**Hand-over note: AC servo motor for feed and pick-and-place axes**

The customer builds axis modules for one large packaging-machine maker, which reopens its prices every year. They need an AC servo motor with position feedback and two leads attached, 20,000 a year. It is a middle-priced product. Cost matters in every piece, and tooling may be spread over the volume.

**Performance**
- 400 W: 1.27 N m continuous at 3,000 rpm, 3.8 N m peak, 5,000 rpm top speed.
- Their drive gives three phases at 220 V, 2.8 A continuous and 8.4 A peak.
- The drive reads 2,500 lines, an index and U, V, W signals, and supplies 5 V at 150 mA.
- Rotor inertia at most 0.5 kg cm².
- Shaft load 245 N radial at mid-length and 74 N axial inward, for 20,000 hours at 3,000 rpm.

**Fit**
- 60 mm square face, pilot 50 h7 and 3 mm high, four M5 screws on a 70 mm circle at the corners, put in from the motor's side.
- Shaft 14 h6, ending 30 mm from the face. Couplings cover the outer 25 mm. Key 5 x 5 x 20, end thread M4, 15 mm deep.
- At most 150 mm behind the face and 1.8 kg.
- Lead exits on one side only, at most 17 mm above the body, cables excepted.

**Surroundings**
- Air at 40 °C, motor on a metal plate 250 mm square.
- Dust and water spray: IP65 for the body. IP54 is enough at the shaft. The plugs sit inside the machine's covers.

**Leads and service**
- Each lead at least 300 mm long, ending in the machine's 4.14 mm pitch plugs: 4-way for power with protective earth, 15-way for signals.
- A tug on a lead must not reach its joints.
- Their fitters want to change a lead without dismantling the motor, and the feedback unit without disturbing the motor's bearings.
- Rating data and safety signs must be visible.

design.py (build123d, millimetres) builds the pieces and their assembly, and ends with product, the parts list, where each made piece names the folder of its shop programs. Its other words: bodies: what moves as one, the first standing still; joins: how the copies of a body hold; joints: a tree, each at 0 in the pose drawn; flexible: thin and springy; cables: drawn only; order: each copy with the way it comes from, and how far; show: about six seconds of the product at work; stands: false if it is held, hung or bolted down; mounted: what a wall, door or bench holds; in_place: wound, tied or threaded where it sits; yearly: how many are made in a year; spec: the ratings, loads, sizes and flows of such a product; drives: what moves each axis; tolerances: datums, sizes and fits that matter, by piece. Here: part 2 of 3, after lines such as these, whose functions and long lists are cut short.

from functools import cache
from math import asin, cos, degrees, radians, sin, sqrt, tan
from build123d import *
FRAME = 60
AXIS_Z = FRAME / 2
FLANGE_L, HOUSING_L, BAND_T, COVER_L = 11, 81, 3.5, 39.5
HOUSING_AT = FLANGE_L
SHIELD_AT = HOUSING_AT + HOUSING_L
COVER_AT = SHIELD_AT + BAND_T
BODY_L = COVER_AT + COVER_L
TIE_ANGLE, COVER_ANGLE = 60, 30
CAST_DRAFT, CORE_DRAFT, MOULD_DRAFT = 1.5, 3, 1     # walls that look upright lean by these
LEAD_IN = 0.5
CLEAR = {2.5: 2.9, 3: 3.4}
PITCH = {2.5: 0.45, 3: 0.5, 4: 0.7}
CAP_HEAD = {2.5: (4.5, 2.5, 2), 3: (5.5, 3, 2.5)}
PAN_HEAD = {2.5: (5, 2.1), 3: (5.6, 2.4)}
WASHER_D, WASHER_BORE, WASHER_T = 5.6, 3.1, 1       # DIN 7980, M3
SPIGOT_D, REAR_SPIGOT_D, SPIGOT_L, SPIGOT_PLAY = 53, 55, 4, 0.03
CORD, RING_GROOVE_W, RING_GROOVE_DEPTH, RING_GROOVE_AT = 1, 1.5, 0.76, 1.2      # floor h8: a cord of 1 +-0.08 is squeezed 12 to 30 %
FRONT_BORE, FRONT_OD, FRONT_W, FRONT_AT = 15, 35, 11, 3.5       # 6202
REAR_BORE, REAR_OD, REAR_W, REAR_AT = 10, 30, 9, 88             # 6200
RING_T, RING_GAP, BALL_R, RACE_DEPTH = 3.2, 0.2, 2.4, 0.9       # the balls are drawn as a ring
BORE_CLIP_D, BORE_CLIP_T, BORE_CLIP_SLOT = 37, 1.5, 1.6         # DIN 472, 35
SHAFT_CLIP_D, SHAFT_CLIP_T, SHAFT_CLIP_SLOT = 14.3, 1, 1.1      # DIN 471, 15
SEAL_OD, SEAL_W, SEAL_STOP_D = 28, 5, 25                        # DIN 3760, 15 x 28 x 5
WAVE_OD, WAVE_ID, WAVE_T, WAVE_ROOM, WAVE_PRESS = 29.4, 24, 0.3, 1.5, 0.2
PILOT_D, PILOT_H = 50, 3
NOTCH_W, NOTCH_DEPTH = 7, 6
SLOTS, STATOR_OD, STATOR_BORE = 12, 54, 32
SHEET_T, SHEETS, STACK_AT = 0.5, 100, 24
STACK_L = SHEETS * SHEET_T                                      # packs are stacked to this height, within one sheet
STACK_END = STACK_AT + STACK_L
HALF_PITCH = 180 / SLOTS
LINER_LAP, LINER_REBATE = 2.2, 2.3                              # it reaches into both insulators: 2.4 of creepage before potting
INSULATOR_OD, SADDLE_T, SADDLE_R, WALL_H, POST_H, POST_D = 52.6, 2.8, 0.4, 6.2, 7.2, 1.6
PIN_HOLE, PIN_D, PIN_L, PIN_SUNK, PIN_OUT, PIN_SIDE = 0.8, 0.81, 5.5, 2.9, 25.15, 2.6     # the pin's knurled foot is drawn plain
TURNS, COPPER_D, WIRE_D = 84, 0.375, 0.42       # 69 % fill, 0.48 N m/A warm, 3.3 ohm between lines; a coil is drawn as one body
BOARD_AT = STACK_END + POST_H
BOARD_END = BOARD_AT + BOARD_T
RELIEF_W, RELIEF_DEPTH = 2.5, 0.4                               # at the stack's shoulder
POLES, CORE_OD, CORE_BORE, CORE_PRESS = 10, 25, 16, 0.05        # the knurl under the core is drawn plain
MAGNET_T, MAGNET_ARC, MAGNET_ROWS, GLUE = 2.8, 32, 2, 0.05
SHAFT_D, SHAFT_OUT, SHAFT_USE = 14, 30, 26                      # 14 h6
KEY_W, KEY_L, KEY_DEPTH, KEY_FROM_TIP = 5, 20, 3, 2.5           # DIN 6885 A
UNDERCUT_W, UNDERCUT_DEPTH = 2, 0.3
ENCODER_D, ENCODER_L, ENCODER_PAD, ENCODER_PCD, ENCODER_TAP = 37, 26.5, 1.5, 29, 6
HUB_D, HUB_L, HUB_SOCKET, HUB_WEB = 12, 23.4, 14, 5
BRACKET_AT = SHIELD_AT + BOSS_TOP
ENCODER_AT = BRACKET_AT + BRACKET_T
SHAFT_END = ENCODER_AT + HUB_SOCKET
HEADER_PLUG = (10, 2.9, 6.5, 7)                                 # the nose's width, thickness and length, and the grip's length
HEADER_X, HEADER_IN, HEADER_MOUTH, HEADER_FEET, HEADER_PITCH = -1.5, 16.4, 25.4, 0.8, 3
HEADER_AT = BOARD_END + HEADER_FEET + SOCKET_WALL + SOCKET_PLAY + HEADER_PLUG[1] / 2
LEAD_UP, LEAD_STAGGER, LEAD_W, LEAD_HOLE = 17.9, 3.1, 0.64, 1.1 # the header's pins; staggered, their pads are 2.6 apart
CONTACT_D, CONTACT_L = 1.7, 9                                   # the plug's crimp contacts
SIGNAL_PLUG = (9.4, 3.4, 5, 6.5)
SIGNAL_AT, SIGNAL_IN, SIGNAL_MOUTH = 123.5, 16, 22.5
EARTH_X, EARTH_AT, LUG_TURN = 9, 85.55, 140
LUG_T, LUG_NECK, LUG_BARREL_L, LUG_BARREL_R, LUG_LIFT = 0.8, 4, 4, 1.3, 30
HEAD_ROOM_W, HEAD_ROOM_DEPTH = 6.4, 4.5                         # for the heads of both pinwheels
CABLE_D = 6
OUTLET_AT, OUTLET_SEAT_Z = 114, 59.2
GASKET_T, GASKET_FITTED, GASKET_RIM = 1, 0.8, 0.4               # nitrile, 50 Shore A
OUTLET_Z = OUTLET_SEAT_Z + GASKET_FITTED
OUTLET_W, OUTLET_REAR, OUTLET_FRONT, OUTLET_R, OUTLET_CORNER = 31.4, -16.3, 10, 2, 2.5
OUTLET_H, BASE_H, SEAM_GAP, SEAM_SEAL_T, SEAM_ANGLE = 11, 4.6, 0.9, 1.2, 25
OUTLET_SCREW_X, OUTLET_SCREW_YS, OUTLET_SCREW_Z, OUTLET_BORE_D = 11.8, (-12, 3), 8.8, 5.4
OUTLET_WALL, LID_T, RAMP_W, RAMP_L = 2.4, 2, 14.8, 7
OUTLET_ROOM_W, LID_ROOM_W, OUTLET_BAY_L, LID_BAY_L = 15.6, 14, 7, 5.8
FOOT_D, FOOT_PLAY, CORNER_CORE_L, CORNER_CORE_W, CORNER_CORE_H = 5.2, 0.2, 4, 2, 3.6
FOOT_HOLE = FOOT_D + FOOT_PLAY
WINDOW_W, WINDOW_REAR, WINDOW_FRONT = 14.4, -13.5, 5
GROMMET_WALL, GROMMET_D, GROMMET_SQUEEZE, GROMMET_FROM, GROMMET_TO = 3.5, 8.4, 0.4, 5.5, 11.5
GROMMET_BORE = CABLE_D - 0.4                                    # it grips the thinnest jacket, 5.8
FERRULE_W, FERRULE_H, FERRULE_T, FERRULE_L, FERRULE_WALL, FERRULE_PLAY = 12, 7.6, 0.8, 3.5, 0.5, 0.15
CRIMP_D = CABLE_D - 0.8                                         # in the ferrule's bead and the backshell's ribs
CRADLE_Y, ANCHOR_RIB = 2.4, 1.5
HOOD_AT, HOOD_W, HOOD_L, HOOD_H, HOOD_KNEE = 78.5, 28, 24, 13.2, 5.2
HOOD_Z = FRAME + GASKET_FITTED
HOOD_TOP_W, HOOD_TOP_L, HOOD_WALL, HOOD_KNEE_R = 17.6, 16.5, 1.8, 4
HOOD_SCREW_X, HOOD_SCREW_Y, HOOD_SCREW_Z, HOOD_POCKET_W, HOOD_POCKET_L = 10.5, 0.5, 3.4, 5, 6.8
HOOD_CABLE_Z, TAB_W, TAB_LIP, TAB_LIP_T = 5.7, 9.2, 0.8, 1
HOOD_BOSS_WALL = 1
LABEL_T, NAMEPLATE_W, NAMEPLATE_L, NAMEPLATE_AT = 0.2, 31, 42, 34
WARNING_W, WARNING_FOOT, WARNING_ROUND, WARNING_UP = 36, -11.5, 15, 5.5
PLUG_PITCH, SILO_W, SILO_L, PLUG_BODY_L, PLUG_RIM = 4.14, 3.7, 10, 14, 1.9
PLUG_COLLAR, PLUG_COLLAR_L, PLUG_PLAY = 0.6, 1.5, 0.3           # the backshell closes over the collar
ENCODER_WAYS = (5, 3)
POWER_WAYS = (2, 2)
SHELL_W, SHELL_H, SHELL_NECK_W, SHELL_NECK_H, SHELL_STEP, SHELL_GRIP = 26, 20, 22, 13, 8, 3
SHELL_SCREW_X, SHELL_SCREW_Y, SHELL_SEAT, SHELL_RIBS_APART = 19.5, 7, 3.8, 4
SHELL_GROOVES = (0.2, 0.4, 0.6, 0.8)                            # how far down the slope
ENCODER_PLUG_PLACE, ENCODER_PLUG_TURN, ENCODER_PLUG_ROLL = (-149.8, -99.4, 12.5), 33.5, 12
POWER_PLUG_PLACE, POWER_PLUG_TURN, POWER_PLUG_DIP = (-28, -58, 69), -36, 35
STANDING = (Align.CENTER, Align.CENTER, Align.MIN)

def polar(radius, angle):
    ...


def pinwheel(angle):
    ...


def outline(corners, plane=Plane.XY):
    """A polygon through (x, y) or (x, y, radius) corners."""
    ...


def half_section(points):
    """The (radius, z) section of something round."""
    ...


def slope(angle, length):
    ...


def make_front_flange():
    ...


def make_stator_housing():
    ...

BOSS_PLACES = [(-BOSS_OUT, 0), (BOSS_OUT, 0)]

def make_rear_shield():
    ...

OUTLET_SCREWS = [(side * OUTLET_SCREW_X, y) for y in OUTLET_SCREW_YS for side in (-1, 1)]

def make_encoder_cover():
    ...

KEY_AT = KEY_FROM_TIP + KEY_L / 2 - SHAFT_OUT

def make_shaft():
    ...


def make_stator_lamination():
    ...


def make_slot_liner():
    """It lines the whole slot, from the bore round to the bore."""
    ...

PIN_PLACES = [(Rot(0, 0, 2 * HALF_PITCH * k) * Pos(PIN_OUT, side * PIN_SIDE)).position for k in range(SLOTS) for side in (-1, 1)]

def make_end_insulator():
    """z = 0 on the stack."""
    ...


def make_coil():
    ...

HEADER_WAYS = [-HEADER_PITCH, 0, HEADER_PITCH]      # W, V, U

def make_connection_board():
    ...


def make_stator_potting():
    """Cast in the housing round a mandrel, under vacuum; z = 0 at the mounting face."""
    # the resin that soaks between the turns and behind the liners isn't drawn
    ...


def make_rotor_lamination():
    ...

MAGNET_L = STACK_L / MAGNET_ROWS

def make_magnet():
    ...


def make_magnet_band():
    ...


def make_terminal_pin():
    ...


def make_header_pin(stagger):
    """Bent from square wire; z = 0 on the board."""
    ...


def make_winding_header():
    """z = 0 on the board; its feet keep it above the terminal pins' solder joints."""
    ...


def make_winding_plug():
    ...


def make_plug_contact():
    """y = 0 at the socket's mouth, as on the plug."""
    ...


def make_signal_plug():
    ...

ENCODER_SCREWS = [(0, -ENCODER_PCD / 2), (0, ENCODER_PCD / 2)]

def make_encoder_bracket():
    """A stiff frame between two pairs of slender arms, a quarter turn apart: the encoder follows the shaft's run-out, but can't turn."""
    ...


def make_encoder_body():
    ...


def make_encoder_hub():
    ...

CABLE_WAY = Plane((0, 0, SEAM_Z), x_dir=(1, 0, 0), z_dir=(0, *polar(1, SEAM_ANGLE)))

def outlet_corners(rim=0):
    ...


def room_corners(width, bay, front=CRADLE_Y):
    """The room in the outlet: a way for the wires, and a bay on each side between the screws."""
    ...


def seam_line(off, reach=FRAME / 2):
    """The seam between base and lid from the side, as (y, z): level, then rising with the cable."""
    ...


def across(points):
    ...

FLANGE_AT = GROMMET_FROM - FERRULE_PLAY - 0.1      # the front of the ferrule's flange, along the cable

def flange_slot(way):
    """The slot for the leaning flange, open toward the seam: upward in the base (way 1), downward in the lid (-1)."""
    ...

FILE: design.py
@cache
def make_outlet_base():
    slot = flange_slot(1)
    with BuildPart() as base:
        extrude(outline(outlet_corners()), OUTLET_H, dir=(0, 0, 1), taper=MOULD_DRAFT)
        extrude(across([*seam_line(-SEAM_GAP / 2), (FRAME / 2, -1), (-FRAME / 2, -1)]), FRAME / 2, both=True, mode=Mode.INTERSECT)
        extrude(outline(room_corners(OUTLET_ROOM_W, OUTLET_BAY_L), Plane.XY.offset(OUTLET_H)), OUTLET_H, dir=(0, 0, -1), taper=-MOULD_DRAFT, mode=Mode.SUBTRACT)
        with BuildSketch(CABLE_WAY):
            Circle((GROMMET_D - GROMMET_SQUEEZE) / 2)
        extrude(amount=2 * OUTLET_FRONT, mode=Mode.SUBTRACT)
        add(slot, mode=Mode.SUBTRACT)
        # the tall front corners are cored out from below
        with BuildSketch():
            with GridLocations(2 * OUTLET_SCREW_X - 2, 0, 2, 1), Locations((0, OUTLET_FRONT - 2.8)):
                SlotOverall(CORNER_CORE_L, CORNER_CORE_W)
        extrude(amount=CORNER_CORE_H, taper=MOULD_DRAFT, mode=Mode.SUBTRACT)
        # sockets for the lid's front feet
        with BuildSketch(Plane.XY.offset(BASE_H)):
            with Locations(*OUTLET_SCREWS[2:]):
                Circle(FOOT_HOLE / 2)
        extrude(amount=OUTLET_H, taper=-MOULD_DRAFT, mode=Mode.SUBTRACT)
        # four feet stand on the cover, carry the screws' force and limit the gasket's squeeze
        with Locations(*[(x, y, -GASKET_FITTED) for x, y in OUTLET_SCREWS]):
            Cylinder(FOOT_D / 2, GASKET_FITTED, align=STANDING)
            Cone(CLEAR[2.5] / 2 + slope(MOULD_DRAFT, OUTLET_H), CLEAR[2.5] / 2, OUTLET_H, align=STANDING, mode=Mode.SUBTRACT)
    return base.part


@cache
def make_outlet_lid():
    crest, ceiling = OUTLET_H + slope(SEAM_ANGLE + 3, RAMP_L), OUTLET_H - LID_T
    slot = flange_slot(-1)
    with BuildPart() as lid:
        extrude(outline(outlet_corners(0.2), Plane.XY.offset(BASE_H)), OUTLET_H - BASE_H, dir=(0, 0, 1), taper=2 * MOULD_DRAFT)
        # the ramp over the rising cable
        with BuildPart():
            with BuildSketch(Plane.XY.offset(ceiling)):
                Rectangle(RAMP_W + 0.4, 2 * OUTLET_FRONT)
            extrude(amount=crest - ceiling, taper=2 * MOULD_DRAFT)
            extrude(across([(0, ceiling), (0, OUTLET_H), (RAMP_L, crest), (OUTLET_FRONT, OUTLET_H + 1.5), (OUTLET_FRONT, ceiling)]),
                    RAMP_W, both=True, mode=Mode.INTERSECT)
        extrude(across([*seam_line(SEAM_GAP / 2), (FRAME / 2, -1), (-FRAME / 2, -1)]), FRAME / 2, both=True, mode=Mode.SUBTRACT)
        extrude(outline(room_corners(LID_ROOM_W, LID_BAY_L), Plane.XY.offset(BASE_H)), ceiling - BASE_H, dir=(0, 0, 1), taper=MOULD_DRAFT, mode=Mode.SUBTRACT)
        with BuildSketch(CABLE_WAY):
            Circle((GROMMET_D - GROMMET_SQUEEZE) / 2)
        extrude(amount=2 * OUTLET_FRONT, mode=Mode.SUBTRACT)
        add(slot, mode=Mode.SUBTRACT)
        # four feet locate the lid, carry the screws' force and limit the seal's squeeze
        with Locations(*[(x, y, BASE_H) for x, y in OUTLET_SCREWS]):
            Cone(FOOT_D / 2, FOOT_D / 2 + slope(MOULD_DRAFT, OUTLET_SCREW_Z - BASE_H), OUTLET_SCREW_Z - BASE_H, align=STANDING)
        # the rear screws stand in open corners, the front ones in counterbores
        with BuildSketch(Plane.XY.offset(OUTLET_SCREW_Z)):
            for x, y in OUTLET_SCREWS[:2]:
                with Locations((x + (OUTLET_BORE_D if x > 0 else -OUTLET_BORE_D) / 2, y - OUTLET_BORE_D / 2)):
                    RectangleRounded(2 * OUTLET_BORE_D, 2 * OUTLET_BORE_D, 2)
            with Locations(*OUTLET_SCREWS[2:]):
                Circle(OUTLET_BORE_D / 2)
        extrude(amount=OUTLET_H - OUTLET_SCREW_Z, taper=-2 * MOULD_DRAFT, mode=Mode.SUBTRACT)
        with Locations(*OUTLET_SCREWS):
            Cone(CLEAR[2.5] / 2 + slope(MOULD_DRAFT, OUTLET_H), CLEAR[2.5] / 2, OUTLET_H, align=STANDING, mode=Mode.SUBTRACT)
    return lid.part


@cache
def make_outlet_seal():
    """The gasket between base and lid, in one with the cable's grommet."""
    with BuildPart() as seal:
        extrude(outline(outlet_corners()), 2 * OUTLET_H, dir=(0, 0, 1))
        extrude(outline(room_corners(OUTLET_ROOM_W, OUTLET_BAY_L, OUTLET_FRONT - GROMMET_WALL)), 2 * OUTLET_H, dir=(0, 0, 1), mode=Mode.SUBTRACT)
        extrude(across(seam_line(-SEAM_SEAL_T / 2) + seam_line(SEAM_SEAL_T / 2)[::-1]), FRAME / 2, both=True, mode=Mode.INTERSECT)
        with BuildSketch(CABLE_WAY.offset(GROMMET_FROM)):
            Circle(GROMMET_D / 2)
        extrude(amount=GROMMET_TO - GROMMET_FROM)
        with BuildSketch(CABLE_WAY):
            Circle(GROMMET_BORE / 2)
        extrude(amount=2 * OUTLET_FRONT, mode=Mode.SUBTRACT)
        with Locations(*OUTLET_SCREWS):
            Hole(FOOT_HOLE / 2)
    return seal.part


GASKET_WINDOW = [(side * WINDOW_W / 2, y, 1) for side, y in ((-1, WINDOW_REAR), (1, WINDOW_REAR), (1, WINDOW_FRONT), (-1, WINDOW_FRONT))]


@cache
def make_outlet_gasket():
    with BuildPart() as gasket:
        extrude(outline(outlet_corners(GASKET_RIM)), GASKET_T, dir=(0, 0, 1))
        extrude(outline(GASKET_WINDOW), GASKET_T, dir=(0, 0, 1), mode=Mode.SUBTRACT)
        with Locations(*OUTLET_SCREWS):
            Hole(FOOT_HOLE / 2)
    return gasket.part


# --- Power hood
HOOD_SCREWS = [(side * HOOD_SCREW_X, HOOD_SCREW_Y) for side in (-1, 1)]
TAB_IN = HOOD_L / 2 - HOOD_WALL - 0.25
HOOD_BOSS_IN, HOOD_BOSS_L = HOOD_SCREW_X - HOOD_POCKET_W / 2 - HOOD_BOSS_WALL, HOOD_POCKET_L + 2 * HOOD_BOSS_WALL
HOOD_FLANGE_Y = TAB_IN - TAB_LIP_T


def hood_form(wall=0):
    """The hood's outside, or with a wall its room: upright to the knee, then sloping at both sides and at the rear."""
    side, end, top = HOOD_W / 2 - wall, HOOD_L / 2 - wall, HOOD_H - wall
    knee, lean = HOOD_KNEE - wall * 0.35, slope(MOULD_DRAFT, HOOD_KNEE)
    roof, ridge = HOOD_TOP_W / 2 - wall * 0.55, HOOD_L / 2 - HOOD_TOP_L + wall * 0.45
    blend = () if wall else (HOOD_KNEE_R,)
    with BuildPart() as form:
        extrude(across([(-end, 0), (end, 0), (end - slope(MOULD_DRAFT, top), top), (ridge, top), (lean - end, knee)]), HOOD_W, both=True)
        extrude(outline([(-side, 0), (side, 0), (side - lean, knee, *blend), (roof, top), (-roof, top), (lean - side, knee, *blend)], Plane.XZ),
                HOOD_L, both=True, mode=Mode.INTERSECT)
    return form.part


def tab_shape(width, foot, lean=0):
    """The arch round the cable, in the hood's front wall."""
    with BuildSketch(Plane.XZ) as arch:
        with BuildLine():
            r = width / 2
            Polyline((r, HOOD_CABLE_Z), (r + lean, foot), (-r - lean, foot), (-r, HOOD_CABLE_Z))
            ThreePointArc((-r, HOOD_CABLE_Z), (0, HOOD_CABLE_Z + r), (r, HOOD_CABLE_Z))
        make_face()
    return arch.sketch


def hood_room():
    inside, lean = hood_form(HOOD_WALL), slope(MOULD_DRAFT / 2, HOOD_CABLE_Z)
    side, tip, stop = FERRULE_W / 2 + FERRULE_PLAY + lean, CABLE_D / 2 + FERRULE_WALL + 0.3, HOOD_FLANGE_Y - FERRULE_T - FERRULE_PLAY - lean
    rib = [(side, HOOD_L / 2), (side, stop), (tip, stop), (tip, stop - ANCHOR_RIB), (side, stop - ANCHOR_RIB),
           (side, HOOD_SCREW_Y + HOOD_BOSS_L / 4), (side + ANCHOR_RIB, HOOD_SCREW_Y + HOOD_BOSS_L / 4), (side + ANCHOR_RIB, HOOD_L / 2)]
    ribs = [outline(rib), outline([(-x, y) for x, y in rib[::-1]])]
    with BuildPart() as room:
        add(inside)
        fillet(room.edges().filter_by(lambda edge: edge.center().Z > 0.1), HOOD_WALL / 3)
        with BuildSketch():
            with Locations(*[(side * (HOOD_BOSS_IN + HOOD_W / 4), HOOD_SCREW_Y) for side in (-1, 1)]):
                RectangleRounded(HOOD_W / 2, HOOD_BOSS_L, 1.5)
        extrude(amount=HOOD_H, taper=-MOULD_DRAFT, mode=Mode.SUBTRACT)
        # a rib on each side of the ferrule's flange, and a finger behind it
        for rib in ribs:
            extrude(rib, HOOD_H, dir=(0, 0, 1), taper=-MOULD_DRAFT / 2, mode=Mode.SUBTRACT)
    return room.part


@cache
def make_power_hood():
    outside, room = hood_form(), hood_room()
    with BuildPart() as hood:
        add(outside)
        add(room, mode=Mode.SUBTRACT)
        extrude(Pos(0, HOOD_L / 2 - 2 * HOOD_WALL) * tab_shape(TAB_W - GROMMET_SQUEEZE, 0, 0.3), HOOD_L, dir=(0, 1, 0), mode=Mode.SUBTRACT)
        with BuildSketch(Plane.XY.offset(HOOD_SCREW_Z)):
            with Locations(*HOOD_SCREWS):
                RectangleRounded(HOOD_POCKET_W, HOOD_POCKET_L, 0.8)
        extrude(amount=HOOD_H, taper=-MOULD_DRAFT, mode=Mode.SUBTRACT)
        # two feet stand on the housing, carry the screws' force and limit the seal's squeeze
        with Locations(*[(x, y, -GASKET_FITTED) for x, y in HOOD_SCREWS]):
            Cylinder(FOOT_D / 2, GASKET_FITTED, align=STANDING)
            Hole(CLEAR[2.5] / 2)
    return hood.part


@cache
def make_hood_seal():
    """The gasket under the hood, in one with the cable's grommet; z as on the hood."""
    foot, wall_out = -GASKET_FITTED, HOOD_L / 2 + 0.05
    with BuildPart() as seal:
        with BuildSketch(Plane.XY.offset(foot)):
            RectangleRounded(HOOD_W + 2 * GASKET_RIM, HOOD_L + 2 * GASKET_RIM, 0.5)
            RectangleRounded(2 * HOOD_BOSS_IN, HOOD_L - 2 * HOOD_WALL - 0.8, 1, mode=Mode.SUBTRACT)
            # behind the bosses the window is as wide as the hood's room, for the winding's plug and the earth lug
            with Locations((0, HOOD_WALL - HOOD_L / 2)):
                RectangleRounded(HOOD_W - 2 * HOOD_WALL, HOOD_L / 2 - HOOD_WALL + HOOD_SCREW_Y - HOOD_BOSS_L / 2 + 0.3, 1,
                                 align=(Align.CENTER, Align.MIN), mode=Mode.SUBTRACT)
        extrude(amount=GASKET_T)
        extrude(Pos(0, TAB_IN) * tab_shape(TAB_W, foot, 0.3), wall_out - TAB_IN, dir=(0, 1, 0))
        for y in (TAB_IN - TAB_LIP_T, wall_out):
            extrude(Pos(0, y) * tab_shape(TAB_W + 2 * TAB_LIP, foot, 0.3), TAB_LIP_T, dir=(0, 1, 0))
        with BuildSketch(Plane.XZ):
            with Locations((0, HOOD_CABLE_Z)):
                Circle(GROMMET_BORE / 2)
        extrude(amount=-HOOD_L, mode=Mode.SUBTRACT)
        with Locations(*HOOD_SCREWS):
            Hole(FOOT_HOLE / 2)
    return seal.part


# --- Labels
NAMEPLATE_CORNERS = [(x * NAMEPLATE_W / 2, y * NAMEPLATE_L / 2, 1) for x, y in ((-1, -1), (1, -1), (1, 1), (-1, 1))]


def warning_corners():
    """Two triangles under a disc."""
    r, top = WARNING_ROUND / 2, WARNING_UP + WARNING_ROUND / 2
    half = [(WARNING_W / 2 + 1, WARNING_FOOT, 1.5), (r + 2, WARNING_UP - 2.5, 1), (r, WARNING_UP - 1.5, 1), (r, top, r - 0.1)]
    return half + [(-x, y, radius) for x, y, radius in half[::-1]]


def make_nameplate():
    with BuildPart() as label:
        extrude(outline(NAMEPLATE_CORNERS), LABEL_T, dir=(0, 0, 1))
    return label.part


def make_warning_label():
    with BuildPart() as label:
        extrude(outline(warning_corners()), LABEL_T, dir=(0, 0, 1))
    return label.part


# --- Standard parts
@cache
def make_cap_screw(d, length):
    head, high, key = CAP_HEAD[d]
    with BuildPart() as screw:
        revolve(half_section([(0, -length), (d * 0.38, -length), (d / 2, d * 0.12 - length), (d / 2, 0), (head / 2, 0),
                              (head / 2, high * 0.9), (head / 2 - high * 0.1, high), (0, high)]), Axis.Z)
        with BuildSketch(Plane.XY.offset(high)):
            RegularPolygon(key / 2, 6, major_radius=False)
        extrude(amount=-high * 0.55, mode=Mode.SUBTRACT)
    return screw.part


@cache
def make_pan_screw(d, length):
    head, high = PAN_HEAD[d]
    with BuildPart() as screw:
        revolve(half_section([(0, -length), (d * 0.38, -length), (d / 2, d * 0.12 - length), (d / 2, 0), (head / 2, 0),
                              (head / 2, high * 0.45), (head * 0.29, high), (0, high)]), Axis.Z)
        with BuildSketch(Plane.XY.offset(high)):
            Rectangle(head / 2, 0.6)
            Rectangle(0.6, head / 2)
        extrude(amount=-high * 0.55, mode=Mode.SUBTRACT)
    return screw.part


def make_nut():
    """ISO 4032, M2.5."""
    with BuildPart() as nut:
        with BuildSketch():
            RegularPolygon(2.5, 6, major_radius=False)
            Circle(2.5 / 2, mode=Mode.SUBTRACT)
        extrude(amount=2)
    return nut.part


def make_spring_washer():
    with BuildPart() as washer:
        revolve(half_section([(WASHER_BORE / 2, 0), (WASHER_D / 2, 0), (WASHER_D / 2, WASHER_T), (WASHER_BORE / 2, WASHER_T)]), Axis.Z, 350)
    return washer.part


def make_inner_ring(bore, width):
    inner, outer = bore / 2, bore / 2 + RING_T
    half = [(inner, 0.4), (inner + 0.4, 0), (outer, 0)]
    with BuildPart() as ring:
        revolve(half_section(half + [(r, width - z) for r, z in half[::-1]]), Axis.Z)
        with Locations((0, 0, width / 2)):
            Torus(outer + BALL_R - RACE_DEPTH, BALL_R + 0.05, mode=Mode.SUBTRACT)
    return ring.part


def make_outer_ring(bore, outside, width):
    """With the balls, the cage and both seals."""
    inner, outer, seal = bore / 2 + RING_T + RING_GAP, outside / 2, outside / 2 - RING_T + 0.8
    half = [(inner, 0.4), (seal, 0.4), (seal, 0), (outer - 0.4, 0), (outer, 0.4)]
    with BuildPart() as ring:
        revolve(half_section(half + [(r, width - z) for r, z in half[::-1]]), Axis.Z)
        with Locations((0, 0, width / 2)):
            Torus(bore / 2 + RING_T + BALL_R - RACE_DEPTH, BALL_R)
    return ring.part


def circlip(groove_d, band, thick, lug_d, gap):
    """band: how far it stands out of the groove's floor, negative in a bore."""
    way = 1 if band > 0 else -1
    lug_r = groove_d / 2 + way * (lug_d / 2 + 0.1)
    lug_angle = degrees(asin((gap + lug_d) / 2 / lug_r))
    with BuildPart() as clip:
        with BuildSketch():
            Circle(max(groove_d / 2, groove_d / 2 + band))
            Circle(min(groove_d / 2, groove_d / 2 + band), mode=Mode.SUBTRACT)
            Polygon((0, 0), polar(groove_d, -lug_angle), polar(groove_d, lug_angle), align=None, mode=Mode.SUBTRACT)
            with Locations(polar(lug_r, -lug_angle), polar(lug_r, lug_angle)):
                Circle(lug_d / 2)
                Circle(lug_d / 4, mode=Mode.SUBTRACT)
        extrude(amount=thick)
    return clip.part


def make_bore_circlip():
    return circlip(BORE_CLIP_D, -3, BORE_CLIP_T, 5, 5)


def make_shaft_circlip():
    return circlip(SHAFT_CLIP_D, 2.2, SHAFT_CLIP_T, 3.4, 1)


def make_wave_spring():
    """Three waves that preload the bearings with 40 N."""
    # it is pressed 1.2 flatter than it is free, and drawn WAVE_PRESS into the bearing
    rise, steps = WAVE_ROOM + WAVE_PRESS - WAVE_T, 24
    with BuildPart() as spring:
        for k in range(steps + 1):
            with BuildSketch(Plane.XZ.rotated((0, 0, 350 * k / steps))):
                with Locations(((WAVE_OD + WAVE_ID) / 4, rise * (1 - cos(radians(3 * 360 * k / steps))) / 2)):
                    Rectangle((WAVE_OD - WAVE_ID) / 2, WAVE_T, align=(Align.CENTER, Align.MIN))
        loft(ruled=True)
    return spring.part


def make_shaft_seal():
    """z = 0 at its outer face; the lip is drawn as it stands before the shaft widens it."""
    lip, outer = FRONT_BORE / 2 - 0.15, SEAL_OD / 2 + 0.1
    with BuildPart() as seal:
        revolve(half_section([(lip + 0.7, 0), (outer - 0.4, 0), (outer, 0.4), (outer, SEAL_W - 0.6), (outer - 0.6, SEAL_W), (outer - 1.8, SEAL_W),
                              (outer - 1.8, 1.5), (lip + 2, 1.5), (lip + 2, 4.2), (lip + 0.7, 4.2), (lip, 3.4), (lip + 0.7, 1.5)]), Axis.Z)
    return seal.part


@cache
def make_o_ring(spigot):
    with BuildPart() as ring:
        Torus(spigot / 2 - RING_GROOVE_DEPTH + CORD / 2, CORD / 2)
    return ring.part


def make_key():
    with BuildPart() as key:
        with BuildSketch(Plane((0, 0, 0), x_dir=(0, 0, 1), z_dir=(0, 1, 0))):
            SlotOverall(KEY_L, KEY_W)
        extrude(amount=KEY_W)
    return key.part


LUG_BARREL = Plane((LUG_NECK, 0, LUG_BARREL_R), x_dir=(0, 1, 0), z_dir=(cos(radians(LUG_LIFT)), 0, sin(radians(LUG_LIFT))))


def make_earth_lug():
    """Its barrel is bent up toward the cable."""
    with BuildPart() as lug:
        with BuildSketch():
            Circle(WASHER_D / 2)
            Rectangle(LUG_NECK + LUG_BARREL_R, 1.8 * LUG_BARREL_R, align=(Align.MIN, Align.CENTER))
            Circle(1.6, mode=Mode.SUBTRACT)
        extrude(amount=LUG_T)
        with BuildSketch(LUG_BARREL):
            Circle(LUG_BARREL_R)
        extrude(amount=LUG_BARREL_L)
    return lug.part


@cache
def make_cable_ferrule():
    """As crimped, with a bead pressed into the jacket; z = 0 on its flange."""
    bore, bead, waist = CABLE_D / 2, CRIMP_D / 2, (FERRULE_T + FERRULE_L) / 2
    inside = [(bore, FERRULE_T), (bore, waist - 1), (bead, waist - 0.4), (bead, waist + 0.4), (bore, waist + 1), (bore, FERRULE_L)]
    with BuildPart() as ferrule:
        with BuildSketch():
            RectangleRounded(FERRULE_W, FERRULE_H, 0.5)
            Circle(bore, mode=Mode.SUBTRACT)
        extrude(amount=FERRULE_T)
        revolve(half_section(inside + [(r + FERRULE_WALL, z) for r, z in inside[::-1]]), Axis.Z)
    return ferrule.part


def plug(columns, rows):
    """A latching plug with one silo for each contact; its wires leave at x = 0, and the latch lies underneath."""
    wide, high = columns * PLUG_PITCH + PLUG_RIM, rows * PLUG_PITCH + PLUG_RIM
    with BuildPart() as housing:
        Box(PLUG_BODY_L, wide, high, align=(Align.MAX, Align.CENTER, Align.CENTER))
        Box(PLUG_COLLAR_L, wide + 2 * PLUG_COLLAR, high + 2 * PLUG_COLLAR, align=(Align.MAX, Align.CENTER, Align.CENTER))
        with BuildSketch(Plane.YZ.offset(-PLUG_BODY_L)):
            with GridLocations(PLUG_PITCH, PLUG_PITCH, columns, rows):
                RectangleRounded(SILO_W, SILO_W, 0.5)
                Circle(1.2, mode=Mode.SUBTRACT)
        extrude(amount=-SILO_L)
        under = -high / 2
        extrude(outline([(-8, under), (-10.5, under), (-10.5, under - 2.8), (-19, under - 2.8), (-19, under - 1.8), (-21, under - 2.8), (-21, under - 4),
                         (-4.5, under - 5), (-4.5, under - 3.6), (-8, under - 3)], Plane.XZ), 2.5, both=True)
    return housing.part


def make_encoder_plug():
    return plug(*ENCODER_WAYS)


def make_power_plug():
    return plug(*POWER_WAYS)


SHELL_SCREWS = [(SHELL_SCREW_X, -SHELL_SCREW_Y), (SHELL_SCREW_X, SHELL_SCREW_Y)]


@cache
def make_backshell():
    """One of two like halves, which grip the plug and clamp the cable."""
    stations = [(0, SHELL_W, SHELL_H), (SHELL_STEP, SHELL_W, SHELL_H), (2 * SHELL_STEP, SHELL_NECK_W, SHELL_NECK_H), (3 * SHELL_STEP, SHELL_NECK_W, SHELL_NECK_H)]
    with BuildPart() as shell:
        for x, wide, high in stations:
            with BuildSketch(Plane.YZ.offset(x)):
                Rectangle(wide, high / 2, align=(Align.CENTER, Align.MIN))
        loft(ruled=True)
        wide, high = (n * PLUG_PITCH + PLUG_RIM + PLUG_PLAY for n in ENCODER_WAYS)
        with BuildSketch(Plane.YZ):
            Rectangle(wide, high)
        extrude(amount=SHELL_STEP, mode=Mode.SUBTRACT)
        with Locations((SHELL_GRIP - PLUG_COLLAR_L / 2, 0, 0)):
            Box(PLUG_COLLAR_L + 0.1, wide + 2 * PLUG_COLLAR, high + 2 * PLUG_COLLAR, mode=Mode.SUBTRACT)
        with BuildSketch(Plane.YZ):
            Circle(CABLE_D / 2)
        extrude(amount=3 * SHELL_STEP, mode=Mode.SUBTRACT)
        # two ribs squeeze the jacket
        for x in (SHELL_SCREW_X - SHELL_RIBS_APART / 2, SHELL_SCREW_X + SHELL_RIBS_APART / 2):
            revolve(outline([(x - 0.8, CABLE_D / 2), (x - 0.4, CRIMP_D / 2), (x + 0.4, CRIMP_D / 2), (x + 0.8, CABLE_D / 2)]), Axis.X, 180)
        # grip grooves across the slope
        with BuildSketch(Plane.XZ):
            with Locations(*[(SHELL_STEP * (1 + f), (SHELL_H + (SHELL_NECK_H - SHELL_H) * f) / 2) for f in SHELL_GROOVES]):
                Circle(0.4)
        extrude(amount=SHELL_W, both=True, mode=Mode.SUBTRACT)
        with BuildSketch(Plane.XY.offset(SHELL_SEAT)):
            with Locations(*SHELL_SCREWS):
                RegularPolygon(2.6, 6, major_radius=False)
        extrude(amount=SHELL_H, mode=Mode.SUBTRACT)
        with Locations(*SHELL_SCREWS):
            Hole(CLEAR[2.5] / 2)
    return shell.part


# --- Places
def at(depth, place=(0, 0), turn=0, forward=False):
    """On the motor's axis, or beside it; forward: with z toward the shaft's tip."""
    return Location((0, 0, AXIS_Z), (90, 0, 0)) * Pos(*place, depth) * Rot(0, 180 * forward, 0) * Rot(0, 0, turn)


def ring_place(root, way):
    return at(root + way * (RING_GROOVE_AT + RING_GROOVE_W / 2))


ON_OUTLET = Pos(0, -OUTLET_AT, OUTLET_Z)
ON_HOOD = Pos(0, -HOOD_AT, HOOD_Z)
ON_SHELL = Pos(*ENCODER_PLUG_PLACE) * Rot(0, 0, ENCODER_PLUG_TURN) * Rot(ENCODER_PLUG_ROLL, 0, 0)
ON_POWER_PLUG = Pos(*POWER_PLUG_PLACE) * Rot(0, 0, POWER_PLUG_TURN) * Rot(0, -POWER_PLUG_DIP, 0) * Rot(180, 0, 0)
ON_LUG = Pos(EARTH_X, -EARTH_AT, FRAME) * Rot(0, 0, LUG_TURN)
ON_HEADER, ON_SIGNAL = at(HEADER_AT, (HEADER_X, HEADER_MOUTH)), at(SIGNAL_AT, (0, SIGNAL_MOUTH))
POWER_ANCHOR = ON_HOOD * Pos(0, HOOD_FLANGE_Y, HOOD_CABLE_Z) * Rot(90, 0, 0)
ENCODER_ANCHOR = ON_OUTLET * CABLE_WAY.location * Pos(0, 0, FLANGE_AT) * Rot(180, 0, 0)
COVER_SEAT_AT = BODY_L - HEAD_ROOM_DEPTH

if __name__ == "__main__":
    pin, washer = make_terminal_pin(), make_spring_washer()
    assembly = Compound(children=[
        at(0) * make_front_flange(),  # Front flange-1
        at(HOUSING_AT) * make_stator_housing(),  # Stator housing-1
        at(SHIELD_AT) * make_rear_shield(),  # Rear shield-1
        at(COVER_AT) * make_encoder_cover(),  # Encoder cover-1
        *[at(STACK_AT + k * SHEET_T) * make_stator_lamination() for k in range(SHEETS)],  # Stator lamination
        *[at(STACK_AT - LINER_LAP, turn=HALF_PITCH * (2 * k + 1)) * make_slot_liner() for k in range(SLOTS)],  # Slot liner
        at(STACK_AT, forward=True) * make_end_insulator(),  # End insulator-1
        at(STACK_END) * make_end_insulator(),  # End insulator-2
        *[at(STACK_END + WALL_H - PIN_SUNK, (p.X, p.Y)) * pin for p in PIN_PLACES],  # Terminal pin
        *[at(STACK_AT + STACK_L / 2, turn=2 * HALF_PITCH * k) * make_coil() for k in range(SLOTS)],  # Stator coil
        at(BOARD_AT) * make_connection_board(),  # Connection board-1
        at(BOARD_END) * make_winding_header(),  # Winding header-1
        *[at(BOARD_END, (HEADER_X + x, 0)) * make_header_pin(0) for x in HEADER_WAYS[::2]],  # Outer header pin
        at(BOARD_END, (HEADER_X, 0)) * make_header_pin(LEAD_STAGGER),  # Middle header pin-1
        at(0) * make_stator_potting(),  # Stator potting-1
        ON_HEADER * make_winding_plug(),  # Winding plug-1
        *[ON_HEADER * Pos(x, 0) * make_plug_contact() for x in HEADER_WAYS],  # Plug contact
        at(0) * make_shaft(),  # Shaft-1
        at(KEY_AT, (0, SHAFT_D / 2 - KEY_DEPTH)) * make_key(),  # Key-1
        *[at(STACK_AT + k * SHEET_T) * make_rotor_lamination() for k in range(SHEETS)],  # Rotor lamination
        *[at(STACK_AT + row * MAGNET_L, turn=360 * k / POLES) * make_magnet() for row in range(MAGNET_ROWS) for k in range(POLES)],  # Rotor magnet
        at(STACK_AT) * make_magnet_band(),  # Magnet band-1
        at(FRONT_AT) * make_inner_ring(FRONT_BORE, FRONT_W),  # Front bearing inner ring-1
        at(FRONT_AT) * make_outer_ring(FRONT_BORE, FRONT_OD, FRONT_W),  # Front bearing outer ring-1
        at(REAR_AT) * make_inner_ring(REAR_BORE, REAR_W),  # Rear bearing inner ring-1
        at(REAR_AT) * make_outer_ring(REAR_BORE, REAR_OD, REAR_W),  # Rear bearing outer ring-1
        at(FRONT_AT + FRONT_W) * make_bore_circlip(),  # Bore circlip-1
        at(FRONT_AT - SHAFT_CLIP_T) * make_shaft_circlip(),  # Shaft circlip-1
        at(REAR_AT + REAR_W - WAVE_PRESS) * make_wave_spring(),  # Wave spring-1
        at(-PILOT_H) * make_shaft_seal(),  # Shaft seal-1
        ring_place(HOUSING_AT, 1) * make_o_ring(SPIGOT_D),  # Spigot O-ring-1
        ring_place(COVER_AT, 1) * make_o_ring(SPIGOT_D),  # Spigot O-ring-2
        ring_place(SHIELD_AT, -1) * make_o_ring(REAR_SPIGOT_D),  # Shield O-ring-1
        *[at(NOTCH_DEPTH, p, forward=True) * washer for p in pinwheel(TIE_ANGLE)],  # Spring washer
        *[at(COVER_AT, p) * washer for p in pinwheel(TIE_ANGLE)],  # Spring washer
        *[at(COVER_SEAT_AT, p) * washer for p in pinwheel(COVER_ANGLE)],  # Spring washer
        *[at(NOTCH_DEPTH - WASHER_T, p, forward=True) * make_cap_screw(3, 12) for p in pinwheel(TIE_ANGLE)],  # Tie screw
        *[at(COVER_AT + WASHER_T, p) * make_cap_screw(3, 12) for p in pinwheel(TIE_ANGLE)],  # Tie screw
        *[at(COVER_SEAT_AT + WASHER_T, p) * make_cap_screw(3, 45) for p in pinwheel(COVER_ANGLE)],  # Cover screw
        ON_LUG * make_earth_lug(),  # Earth lug-1
        ON_LUG * Pos(0, 0, LUG_T) * washer,  # Spring washer-13
        ON_LUG * Pos(0, 0, LUG_T + WASHER_T) * make_pan_screw(3, 6),  # Earth screw-1
        at(BRACKET_AT) * make_encoder_bracket(),  # Encoder bracket-1
        at(ENCODER_AT) * make_encoder_body(),  # Encoder body-1
        at(ENCODER_AT) * make_encoder_hub(),  # Encoder hub-1
        ON_SIGNAL * make_signal_plug(),  # Signal plug-1
        at(SHAFT_END + HUB_WEB) * make_cap_screw(3, 12),  # Encoder screw, thread lock-1
        *[at(BRACKET_AT, p, forward=True) * make_pan_screw(2.5, 5) for p in ENCODER_SCREWS],  # Bracket screw, thread lock
        *[at(ENCODER_AT, p) * make_pan_screw(2.5, 5) for p in BOSS_PLACES],  # Bracket screw, thread lock

        ON_OUTLET * Pos(0, 0, -GASKET_FITTED) * make_outlet_gasket(),  # Outlet gasket-1
        ON_OUTLET * make_outlet_base(),  # Outlet base-1
        ON_OUTLET * make_outlet_seal(),  # Outlet seal-1
        ON_OUTLET * make_outlet_lid(),  # Outlet lid-1
        *[ON_OUTLET * Pos(*p, OUTLET_SCREW_Z) * make_cap_screw(2.5, 14) for p in OUTLET_SCREWS],  # Outlet screw, thread lock
        ON_HOOD * make_hood_seal(),  # Hood seal-1
        POWER_ANCHOR * make_cable_ferrule(),  # Cable ferrule-1
        ENCODER_ANCHOR * make_cable_ferrule(),  # Cable ferrule-2
        ON_HOOD * make_power_hood(),  # Power hood-1
        *[ON_HOOD * Pos(*p, HOOD_SCREW_Z) * make_cap_screw(2.5, 8) for p in HOOD_SCREWS],  # Hood screw, thread lock
        Pos(0, -NAMEPLATE_AT, FRAME) * make_nameplate(),  # Nameplate-1
        at(BODY_L) * make_warning_label(),  # Warning label-1
        ON_SHELL * Pos(SHELL_GRIP, 0, 0) * make_encoder_plug(),  # Encoder plug-1
        ON_SHELL * make_backshell(),  # Backshell-1
        ON_SHELL * Rot(180, 0, 0) * make_backshell(),  # Backshell-2
        *[ON_SHELL * Pos(*p, SHELL_SEAT) * make_nut() for p in SHELL_SCREWS],  # Backshell nut
        *[ON_SHELL * Pos(*p, -SHELL_SEAT) * Rot(180, 0, 0) * make_pan_screw(2.5, 10) for p in SHELL_SCREWS],  # Backshell screw
        ON_POWER_PLUG * make_power_plug(),  # Power plug-1
    ])


# --- Cables
def point(place, x=0, y=0, z=0):
    return [round(v, 2) for v in (place * Pos(x, y, z)).position]


def heading(place, x=0, y=0, z=0):
    return list((place * Pos(x, y, z)).position - place.position)


def run(d, finish, points, start=None, end=None):
    """A cable through points on the frame; it heads from each point's forerunner to its follower."""
    ways = [(Vector(b) - Vector(p)).normalized() + (Vector(p) - Vector(a)).normalized() for a, p, b in zip(points, points[1:], points[2:])]
    ways = [Vector(start or Vector(points[1]) - Vector(points[0])), *ways, Vector(end or Vector(points[-1]) - Vector(points[-2]))]
    return lead(d, finish, *zip(points, ways))


def lead(d, finish, *stations):
    return {"d": d, "finish": finish, "through": [["frame", list(p), [round(v, 3) for v in Vector(way).normalized()]] for p, way in stations]}


FORWARD, BACKWARD, UP = (0, 1, 0), (0, -1, 0), (0, 0, 1)
CORE_D, CORE_BEND, PAIR_D, SLEEVE_D, MARKER_D = 1.5, 4.6, 1, 7.4, 3.6
CORE_FINISHES = ["blue plastic", "yellow plastic", "red plastic", "#a8b83c plastic"]      # W, V, U, earth
CORE_SPOTS, PLUG_SPOTS = [(-1, -1), (-1, 1), (1, 1), (1, -1)], [(-1, 1), (1, -1), (1, 1), (-1, -1)]     # under the hood, and at the plug
JACKET_END, ENCODER_JACKET_END = (point(anchor, z=FERRULE_L + 1) for anchor in (POWER_ANCHOR, ENCODER_ANCHOR))
POWER_WAY = [point(ON_HOOD, 0, HOOD_L / 2 + 2, HOOD_CABLE_Z), (-2, -55, 67), (-10, -42, 71), (-26, -35, 72), (-45, -34, 65), (-63, -35, 57),
             (-94, -43, 42), (-112, -62, 23), (-107, -94, 8), (-82, -126, 7), (-48, -155, 15), (-14, -174, 29), (12, -174, 43), (29, -163, 57),
             (36, -142, 71), (34, -116, 85), (26, -94, 92), (15, -79, 92)]
SLEEVE_END, MARKER_WAY = (-6, -65, 85), (10, -3, 8)
SLEEVE_WAY = Vector(SLEEVE_END) - Vector(POWER_WAY[-1])
ENCODER_WAY = [(-1, -96, 77), (-4, -93, 88), (-10, -98, 96), (-19, -109, 95), (-27, -126, 85), (-33, -141, 78), (-39, -158, 80), (-32, -175, 87),
               (-12, -179, 90), (1, -164, 93), (7, -138, 93), (7, -109, 91), (2, -89, 85), (-15, -82, 74), (-53, -74, 52), (-92, -72, 29), (-116, -77, 17)]
SEAM_WAY = (0, *polar(1, SEAM_ANGLE))
SHELL_WAY, PLUG_WAY = heading(ON_SHELL, -1), heading(ON_POWER_PLUG, -1)


def core_at_jacket(k):
    side, up = CORE_SPOTS[k]
    return (side, JACKET_END[1], JACKET_END[2] + up), FORWARD


def phase_core(k):
    """From its contact in the winding's plug, up and over to the end of the jacket."""
    crimp = point(ON_HEADER, HEADER_WAYS[k], CONTACT_L + LEAD_IN - HEADER_PLUG[2])
    start, (end, _) = Vector(point(ON_HEADER, HEADER_WAYS[k], HEADER_PLUG[3])), core_at_jacket(k)
    way = Vector(end[0] - start.X, end[1] - start.Y).normalized()
    return [(crimp, UP), (list(start), UP), ([round(v, 2) for v in start + (way + Vector(UP)) * CORE_BEND], way), core_at_jacket(k)]


def signal_pair(column, row):
    """One of seven twisted pairs and the shield's drain wire, from the encoder's plug to the end of the jacket."""
    return [(point(ON_SIGNAL, column * 2 * PAIR_D, SIGNAL_PLUG[3], row * 1.6 * PAIR_D), UP),
            (point(ENCODER_ANCHOR, column * 1.1 * PAIR_D, row * 1.4 * PAIR_D, FERRULE_L + 1), SEAM_WAY)]


def core_at_plug(k):
    """Along its marker, into the plug."""
    spot = point(ON_POWER_PLUG, 0, *(PLUG_PITCH / 2 * v for v in PLUG_SPOTS[k]))
    return [([round(a + b, 2) for a, b in zip(spot, MARKER_WAY)], Vector(MARKER_WAY) * -1), (spot, PLUG_WAY)]


cables = [
    run(CABLE_D, "black rubber", [JACKET_END, *POWER_WAY], FORWARD, SLEEVE_WAY),
    run(SLEEVE_D, "dark grey rubber", [POWER_WAY[-1], SLEEVE_END]),
    *[lead(CORE_D, CORE_FINISHES[k], *phase_core(k)) for k in range(3)],
    lead(CORE_D, CORE_FINISHES[3], (point(ON_LUG * LUG_BARREL.location, z=LUG_BARREL_L), heading(ON_LUG * LUG_BARREL.location, z=1)), core_at_jacket(3)),
    *[lead(CORE_D, CORE_FINISHES[k], ([a + b for a, b in zip(SLEEVE_END, (0, *PLUG_SPOTS[k]))], SLEEVE_WAY), *core_at_plug(k)) for k in range(4)],
    *[lead(MARKER_D, "white plastic", *core_at_plug(k)) for k in range(4)],
    *[lead(PAIR_D, "grey plastic", *signal_pair(column, row)) for column in (-1.5, -0.5, 0.5, 1.5) for row in (-0.5, 0.5)],
]
grommet_end = point(ON_OUTLET * CABLE_WAY.location, z=GROMMET_TO)
encoder_cable = run(CABLE_D, "black rubber", [grommet_end, *ENCODER_WAY, point(ON_SHELL, 3 * SHELL_STEP)], SEAM_WAY, SHELL_WAY)
encoder_cable["through"] = (lead(CABLE_D, "", (ENCODER_JACKET_END, SEAM_WAY))["through"] + encoder_cable["through"]
                            + lead(CABLE_D, "", (point(ON_SHELL, SHELL_GRIP), SHELL_WAY))["through"])
cables.append(encoder_cable)


# --- The product
def copies(name, last, first=1):
    return [f"{name}-{k}" for k in range(first, last + 1)]


def put(names, way, travel):
    return {"put": [names] if isinstance(names, str) else names, "from": list(way), "travel": travel}


def female(size, start, end):
    return {"male": False, "d": size, "pitch": PITCH[size], "from": list(start), "to": list(end)}


def fit(d, z, size, **words):
    return {"at": [d / 2, 0, z], "size": size, **words}


def groove_floor(spigot, root, way):
    return fit(spigot - 2 * RING_GROOVE_DEPTH, root + way * (RING_GROOVE_AT + RING_GROOVE_W / 2), "h8", ra=1.6)


def level(radius, z):
    """A face in the chain of lengths that sets the wave spring's room and the encoder's height."""
    return {"at": [radius, 0, z], "place": 0.1}


STATOR_SHEETS, ROTOR_SHEETS = copies("Stator lamination", SHEETS), copies("Rotor lamination", SHEETS)
MAGNETS, COILS, LINERS, PINS = copies("Rotor magnet", POLES * MAGNET_ROWS), copies("Stator coil", SLOTS), copies("Slot liner", SLOTS), copies("Terminal pin", 2 * SLOTS)
SHELL_UP, SHELL_DOWN = heading(ON_SHELL, z=1), heading(ON_SHELL, z=-1)
ROW_SHEETS, KEY_FLANK_UP = SHEETS // MAGNET_ROWS, SHAFT_D / 2 - KEY_DEPTH * 2 / 3
HEADER_PINS, CONTACTS = [*copies("Outer header pin", 2), "Middle header pin-1"], copies("Plug contact", 3)
HEADER = "header 3-way, 3 mm pitch, right-angle, keyed, staggered tails, 600 V 8.5 A"
WINDING_PLUG = "plug 3-way, 3 mm pitch, keyed, latching, 600 V 8.5 A, with crimp contacts"
ENCODER = "incremental encoder 37 mm, 2500 lines with U V W, 5 V 150 mA, blind bore 8, 16-way socket, rated to 105 C"
PAINT, PLASTIC, RUBBER = "black paint", "#232325 plastic", "black rubber"

product = {
    "name": "AC servo motor, 60 mm frame, 400 W",
    "yearly": 20000,
    "pieces": {
        "Front flange": {"folder": "front_flange", "material": "aluminium A380", "finish": PAINT},
        "Stator housing": {"folder": "stator_housing", "material": "aluminium 6063-T6", "finish": PAINT},
        "Rear shield": {"folder": "rear_shield", "material": "aluminium A380", "finish": PAINT},
        "Encoder cover": {"folder": "encoder_cover", "material": "aluminium A380", "finish": PAINT},
        "Shaft": {"folder": "shaft", "material": "steel C45", "finish": "steel"},
        "Stator lamination": {"folder": "stator_lamination", "material": "electrical steel M400-50A", "finish": "steel"},
        "Rotor lamination": {"folder": "rotor_lamination", "material": "electrical steel M400-50A", "finish": "steel"},
        "End insulator": {"folder": "end_insulator", "material": "PA6-GF30 V0", "finish": "#e8e2cf plastic"},
        "Connection board": {"folder": "connection_board", "material": "FR4", "finish": "green plastic"},
        "Encoder bracket": {"folder": "encoder_bracket", "material": "stainless spring steel 301", "finish": "stainless steel"},
        "Outlet gasket": {"folder": "outlet_gasket", "material": "rubber NBR", "finish": RUBBER},
        "Outlet base": {"folder": "outlet_base", "material": "PA6-GF30", "finish": PLASTIC},
        "Outlet seal": {"folder": "outlet_seal", "material": "rubber NBR", "finish": RUBBER},
        "Outlet lid": {"folder": "outlet_lid", "material": "PA6-GF30", "finish": PLASTIC},
        "Hood seal": {"folder": "hood_seal", "material": "rubber NBR", "finish": RUBBER},
        "Power hood": {"folder": "power_hood", "material": "PA6-GF30 V0", "finish": PLASTIC},
        "Nameplate": {"folder": "nameplate", "material": "PET", "finish": "#e6e6ea plastic"},
        "Warning label": {"folder": "warning_label", "material": "PET", "finish": "#e6e6ea plastic"},
        "Stator coil": {"bought": f"enamelled copper wire {COPPER_D} mm, grade 2, class F, {TURNS} turns wound on the tooth", "material": "copper", "finish": "copper", "grams": 10.6},
        "Slot liner": {"bought": "slot liner, creased polyester laminate DMD 0.2 x 54.4, class F", "material": "PET", "finish": "white plastic", "grams": 0.35},
        "Stator potting": {"bought": "filled epoxy potting resin, class F, 0.8 W/mK", "material": "epoxy", "finish": "#3a3430 plastic", "grams": 36},
        "Winding header": {"bought": HEADER, "material": "PA6", "finish": "white plastic", "grams": 0.35},
        "Outer header pin": {"bought": HEADER, "material": "brass", "finish": "tin", "grams": 0.04},
        "Middle header pin": {"bought": HEADER, "material": "brass", "finish": "tin", "grams": 0.05},
        "Winding plug": {"bought": WINDING_PLUG, "material": "PA6", "finish": "white plastic", "grams": 0.4},
        "Plug contact": {"bought": WINDING_PLUG, "material": "brass", "finish": "tin", "grams": 0.12},
        "Signal plug": {"bought": "plug 16-way, two rows, 1 mm pitch, keyed, latching, with crimp contacts", "material": "PA6", "finish": "white plastic", "grams": 0.5},
        "Terminal pin": {"bought": "terminal pin 0.8 x 5.5 with a knurled foot, tinned brass", "material": "brass", "finish": "tin", "grams": 0.024},
        "Rotor magnet": {"bought": "NdFeB arc magnet N38SH, R15.3 x 2.75 x 25, 32 degrees", "material": "NdFeB", "finish": "nickel", "grams": 4},
        "Magnet band": {"bought": "glass banding tape 0.1 mm with epoxy resin, two layers", "material": "glass fibre", "finish": "#b9a760 plastic", "grams": 1.7},
        "Key": {"bought": "parallel key DIN 6885 A 5 x 5 x 20", "material": "steel", "finish": "steel", "grams": 3.7},
        # both bearings are ordered as 2RS C3, with polyurea grease: their tight seats and the warm shaft would use up the normal clearance
        "Front bearing inner ring": {"bought": "BEARING 6202"},
        "Front bearing outer ring": {"bought": "BEARING 6202"},
        "Rear bearing inner ring": {"bought": "BEARING 6200"},
        "Rear bearing outer ring": {"bought": "BEARING 6200"},
        "Bore circlip": {"bought": "circlip DIN 472 35 x 1.5", "material": "spring steel", "finish": "blackened steel", "grams": 3.6, "flexible": True},
        "Shaft circlip": {"bought": "circlip DIN 471 15 x 1", "material": "spring steel", "finish": "blackened steel", "grams": 0.8, "flexible": True},
        "Wave spring": {"bought": "wave washer 29.4 x 24 x 0.3 for a 6200 bearing, free height 2.7", "material": "spring steel", "finish": "steel", "grams": 0.5, "flexible": True},
        "Shaft seal": {"bought": "radial shaft seal DIN 3760 15 x 28 x 5, NBR", "material": "rubber NBR", "finish": RUBBER, "grams": 3.5},
        "Spigot O-ring": {"bought": "ORING 51x1", "material": "rubber NBR"},
        "Shield O-ring": {"bought": "ORING 53x1", "material": "rubber NBR"},
        "Spring washer": {"bought": "spring lock washer DIN 7980 M3", "material": "spring steel", "finish": "zinc steel", "grams": 0.1},
        "Tie screw": {"bought": "ISO4762 M3x12", "finish": "zinc steel"},
        "Cover screw": {"bought": "ISO4762 M3x45", "finish": "zinc steel"},
        "Encoder screw, thread lock": {"bought": "ISO4762 M3x12", "finish": "zinc steel"},
        "Bracket screw, thread lock": {"bought": "ISO7045 M2.5x5", "finish": "zinc steel"},
        "Earth screw": {"bought": "ISO7045 M3x6", "finish": "zinc steel"},
        "Outlet screw, thread lock": {"bought": "ISO4762 M2.5x14", "finish": "zinc steel"},
        "Hood screw, thread lock": {"bought": "ISO4762 M2.5x8", "finish": "zinc steel"},
        "Earth lug": {"bought": "ring terminal M3, 0.5 mm2, tinned copper", "material": "copper", "finish": "tin", "grams": 0.4},
        "Cable ferrule": {"bought": "crimp ferrule with an oblong flange, for a 6 mm cable, brass", "material": "brass", "finish": "brass", "grams": 0.7},
        "Encoder body": {"bought": ENCODER, "material": "aluminium", "finish": "dark grey plastic", "grams": 40,
                         "threads": [female(2.5, (*p, 0), (*p, ENCODER_TAP)) for p in ENCODER_SCREWS]},
        "Encoder hub": {"bought": ENCODER, "material": "stainless steel", "finish": "stainless steel", "grams": 12},
        "Encoder plug": {"bought": "plug 15-way, 4.14 pitch, with crimp contacts", "material": "PA6", "finish": PLASTIC, "grams": 6},
        "Backshell": {"bought": "backshell half for a 15-way plug, with cable clamp", "material": "PA6", "finish": PLASTIC, "grams": 2.5},
        "Backshell screw": {"bought": "ISO7045 M2.5x10", "finish": "blackened steel"},
        "Backshell nut": {"bought": "ISO4032 M2.5", "finish": "blackened steel"},
        "Power plug": {"bought": "plug 4-way, 4.14 pitch, 600 V 9 A, with crimp contacts", "material": "PA6", "finish": PLASTIC, "grams": 2},
    },
    "bodies": {
        "frame": ["Stator housing-1"],
        "rotor": ["Shaft-1", "Key-1", *ROTOR_SHEETS, *MAGNETS, "Magnet band-1", "Front bearing inner ring-1", "Rear bearing inner ring-1",
                  "Shaft circlip-1", "Encoder hub-1", "Encoder screw, thread lock-1"],
    },
    "joins": [
        *[[sheet, "Stator housing-1", "press"] for sheet in STATOR_SHEETS[round((RELIEF_W + 1) / SHEET_T):]],       # the housing is heated and shrunk on
        *[[a, b, "glue"] for stack in (STATOR_SHEETS, ROTOR_SHEETS) for a, b in zip(stack, stack[1:])],             # bonding varnish
        *[[pin, "End insulator-2", "press"] for pin in PINS],
        *[[pin, "Connection board-1", "solder"] for pin in PINS],
        *[[COILS[k // 2], pin, "solder"] for k, pin in enumerate(PINS)],
        *[[coil, insulator, "tie"] for coil in COILS for insulator in copies("End insulator", 2)],
        *[[pin, "Connection board-1", "solder"] for pin in HEADER_PINS],
        *[["Stator potting-1", name, "glue"] for name in ("Stator housing-1", "Connection board-1", *COILS)],
        ["Winding plug-1", "Winding header-1", "snap"],
        ["Signal plug-1", "Encoder body-1", "snap"],
        *[[sheet, "Shaft-1", "press"] for sheet in ROTOR_SHEETS[round(UNDERCUT_W / SHEET_T):]],
        *[[magnet, ROTOR_SHEETS[k // POLES * ROW_SHEETS + ROW_SHEETS // 2], "magnet"] for k, magnet in enumerate(MAGNETS)],
        *[["Magnet band-1", magnet, "glue"] for magnet in MAGNETS],
        ["Key-1", "Shaft-1", "press"],
        ["Front bearing inner ring-1", "Shaft-1", "press"],
        ["Rear bearing inner ring-1", "Shaft-1", "press"],
        ["Shaft seal-1", "Front flange-1", "press"],
        ["Nameplate-1", "Stator housing-1", "glue"],
        ["Warning label-1", "Encoder cover-1", "glue"],
    ],
    "joints": [{"name": "shaft", "type": "hinge", "on": "frame", "moves": "rotor", "at": [0, -FRONT_AT - FRONT_W / 2, AXIS_Z], "axis": [0, 1, 0]}],
    "drives": [{"joint": "shaft", "by": ["Stator coil-1", "Rotor magnet-1"], "rated": 1.27, "peak": 3.8, "speed": 30000, "brake": False}],
    # Supply, from a separate servo drive, which also holds the fuse, the overload trip and the stop circuit:
    #   motor rail, 3 x 220 V, 2.8 A rated and 8.4 A peak: power plug, cores U, V and W of 0.5 mm2, winding plug and header, connection board, twelve coils in star
    #   earth: power plug, fourth core, ring lug on a bare patch of the housing, under the hood
    #   encoder rail, 5 V, 150 mA: encoder plug, seven pairs and a shield (supply, A, B, Z, U, V, W), signal plug, the encoder's socket
    "cables": cables,
    "order": [
        {"put": ["Stator housing-1"]},
        # one die blanks the rotor's sheet from the stator's bore, and stacks and bonds both packs; they are listed sheet by sheet
        {"group": "stator", "steps": [
            {"put": STATOR_SHEETS[:1]},
            *[put(sheet, BACKWARD, 5) for sheet in STATOR_SHEETS[1:]],
            put(LINERS, BACKWARD, STACK_L + 5),
            put("End insulator-1", FORWARD, 10),
            put("End insulator-2", BACKWARD, 10),
            put(PINS, BACKWARD, 10),
            {"put": COILS, "in_place": "wound"},
            {"group": "board", "steps": [{"put": ["Connection board-1"]}, put(["Winding header-1", *HEADER_PINS], BACKWARD, 10)]},
            put("@board", BACKWARD, 10)]},
        put("@stator", BACKWARD, HOUSING_L),        # a blank plug, through the window into the header, clocks it and stays in for the potting
        {"put": ["Stator potting-1"], "in_place": "poured"},
        {"group": "front end", "steps": [
            {"put": ["Front flange-1"]},
            put(["Front bearing outer ring-1", "Front bearing inner ring-1"], BACKWARD, 20),
            put("Bore circlip-1", BACKWARD, 10),
            put("Spigot O-ring-1", BACKWARD, 10),
            {"group": "rotor", "steps": [
                {"put": ["Shaft-1"]},
                {"group": "rotor core", "steps": [{"put": ROTOR_SHEETS[:1]}, *[put(sheet, BACKWARD, 5) for sheet in ROTOR_SHEETS[1:]]]},
                put("@rotor core", BACKWARD, 100),
                put(MAGNETS[:POLES], BACKWARD, 100),
                put(MAGNETS[POLES:], BACKWARD, 100),
                {"put": ["Magnet band-1"], "in_place": "wound"},
                put(["Rear bearing inner ring-1", "Rear bearing outer ring-1"], BACKWARD, 35)]},
            put("@rotor", BACKWARD, 55),
            put("Shaft circlip-1", FORWARD, 40),
            put("Shaft seal-1", FORWARD, 40),
            put("Key-1", UP, 10)]},
        put("@front end", FORWARD, 115),
        put(copies("Spring washer", 4), FORWARD, 15),
        put(copies("Tie screw", 4), FORWARD, 25),
        {"group": "rear end", "steps": [
            {"put": ["Rear shield-1"]},
            put("Shield O-ring-1", FORWARD, 10),
            put("Spigot O-ring-2", BACKWARD, 15),
            put("Wave spring-1", FORWARD, 15)]},
        put("@rear end", BACKWARD, 35),
        put(copies("Spring washer", 8, 5), BACKWARD, 15),
        put(copies("Tie screw", 8, 5), BACKWARD, 25),
        {"group": "encoder", "steps": [
            {"put": ["Encoder body-1", "Encoder hub-1"]},
            put("Encoder bracket-1", FORWARD, 10),
            put(copies("Bracket screw, thread lock", 2), FORWARD, 10)]},
        put("@encoder", BACKWARD, 25),
        put("Encoder screw, thread lock-1", BACKWARD, 25),
        put(copies("Bracket screw, thread lock", 4, 3), BACKWARD, 35),
        put("Encoder cover-1", BACKWARD, 40),
        put(copies("Spring washer", 12, 9), BACKWARD, 10),
        put(copies("Cover screw", 4), BACKWARD, 55),
        # each cable comes as a harness, with its seal, ferrule and plugs on it; the cables have no steps here
        *[put(name, UP, 25) for name in ("Outlet gasket-1", "Outlet base-1", "Signal plug-1", "Outlet seal-1", "Cable ferrule-2", "Outlet lid-1")],
        put(copies("Outlet screw, thread lock", 4), UP, 25),
        *[put(name, UP, 20) for name in ("Hood seal-1", "Cable ferrule-1", ["Winding plug-1", *CONTACTS], "Earth lug-1", "Spring washer-13", "Earth screw-1")],
        put("Power hood-1", UP, 20),
        put(copies("Hood screw, thread lock", 2), UP, 25),
        put("Nameplate-1", UP, 20),
        put("Warning label-1", BACKWARD, 10),
        {"group": "encoder plug", "steps": [
            {"put": ["Backshell-2"]},
            put("Encoder plug-1", SHELL_UP, 25),
            put("Backshell-1", SHELL_UP, 20),
            put(copies("Backshell nut", 2), SHELL_UP, 10),
            put(copies("Backshell screw", 2), SHELL_DOWN, 20)]},
        put("@encoder plug", UP, 30),
        put("Power plug-1", UP, 40),
    ],
    "show": [{"move": {"shaft": 90}, "seconds": 0.8}, {"move": {"shaft": 270}, "seconds": 0.8},
             {"move": {"shaft": 1440}, "seconds": 2.4, "steady": True}, {"move": {"shaft": 0}, "seconds": 2}],
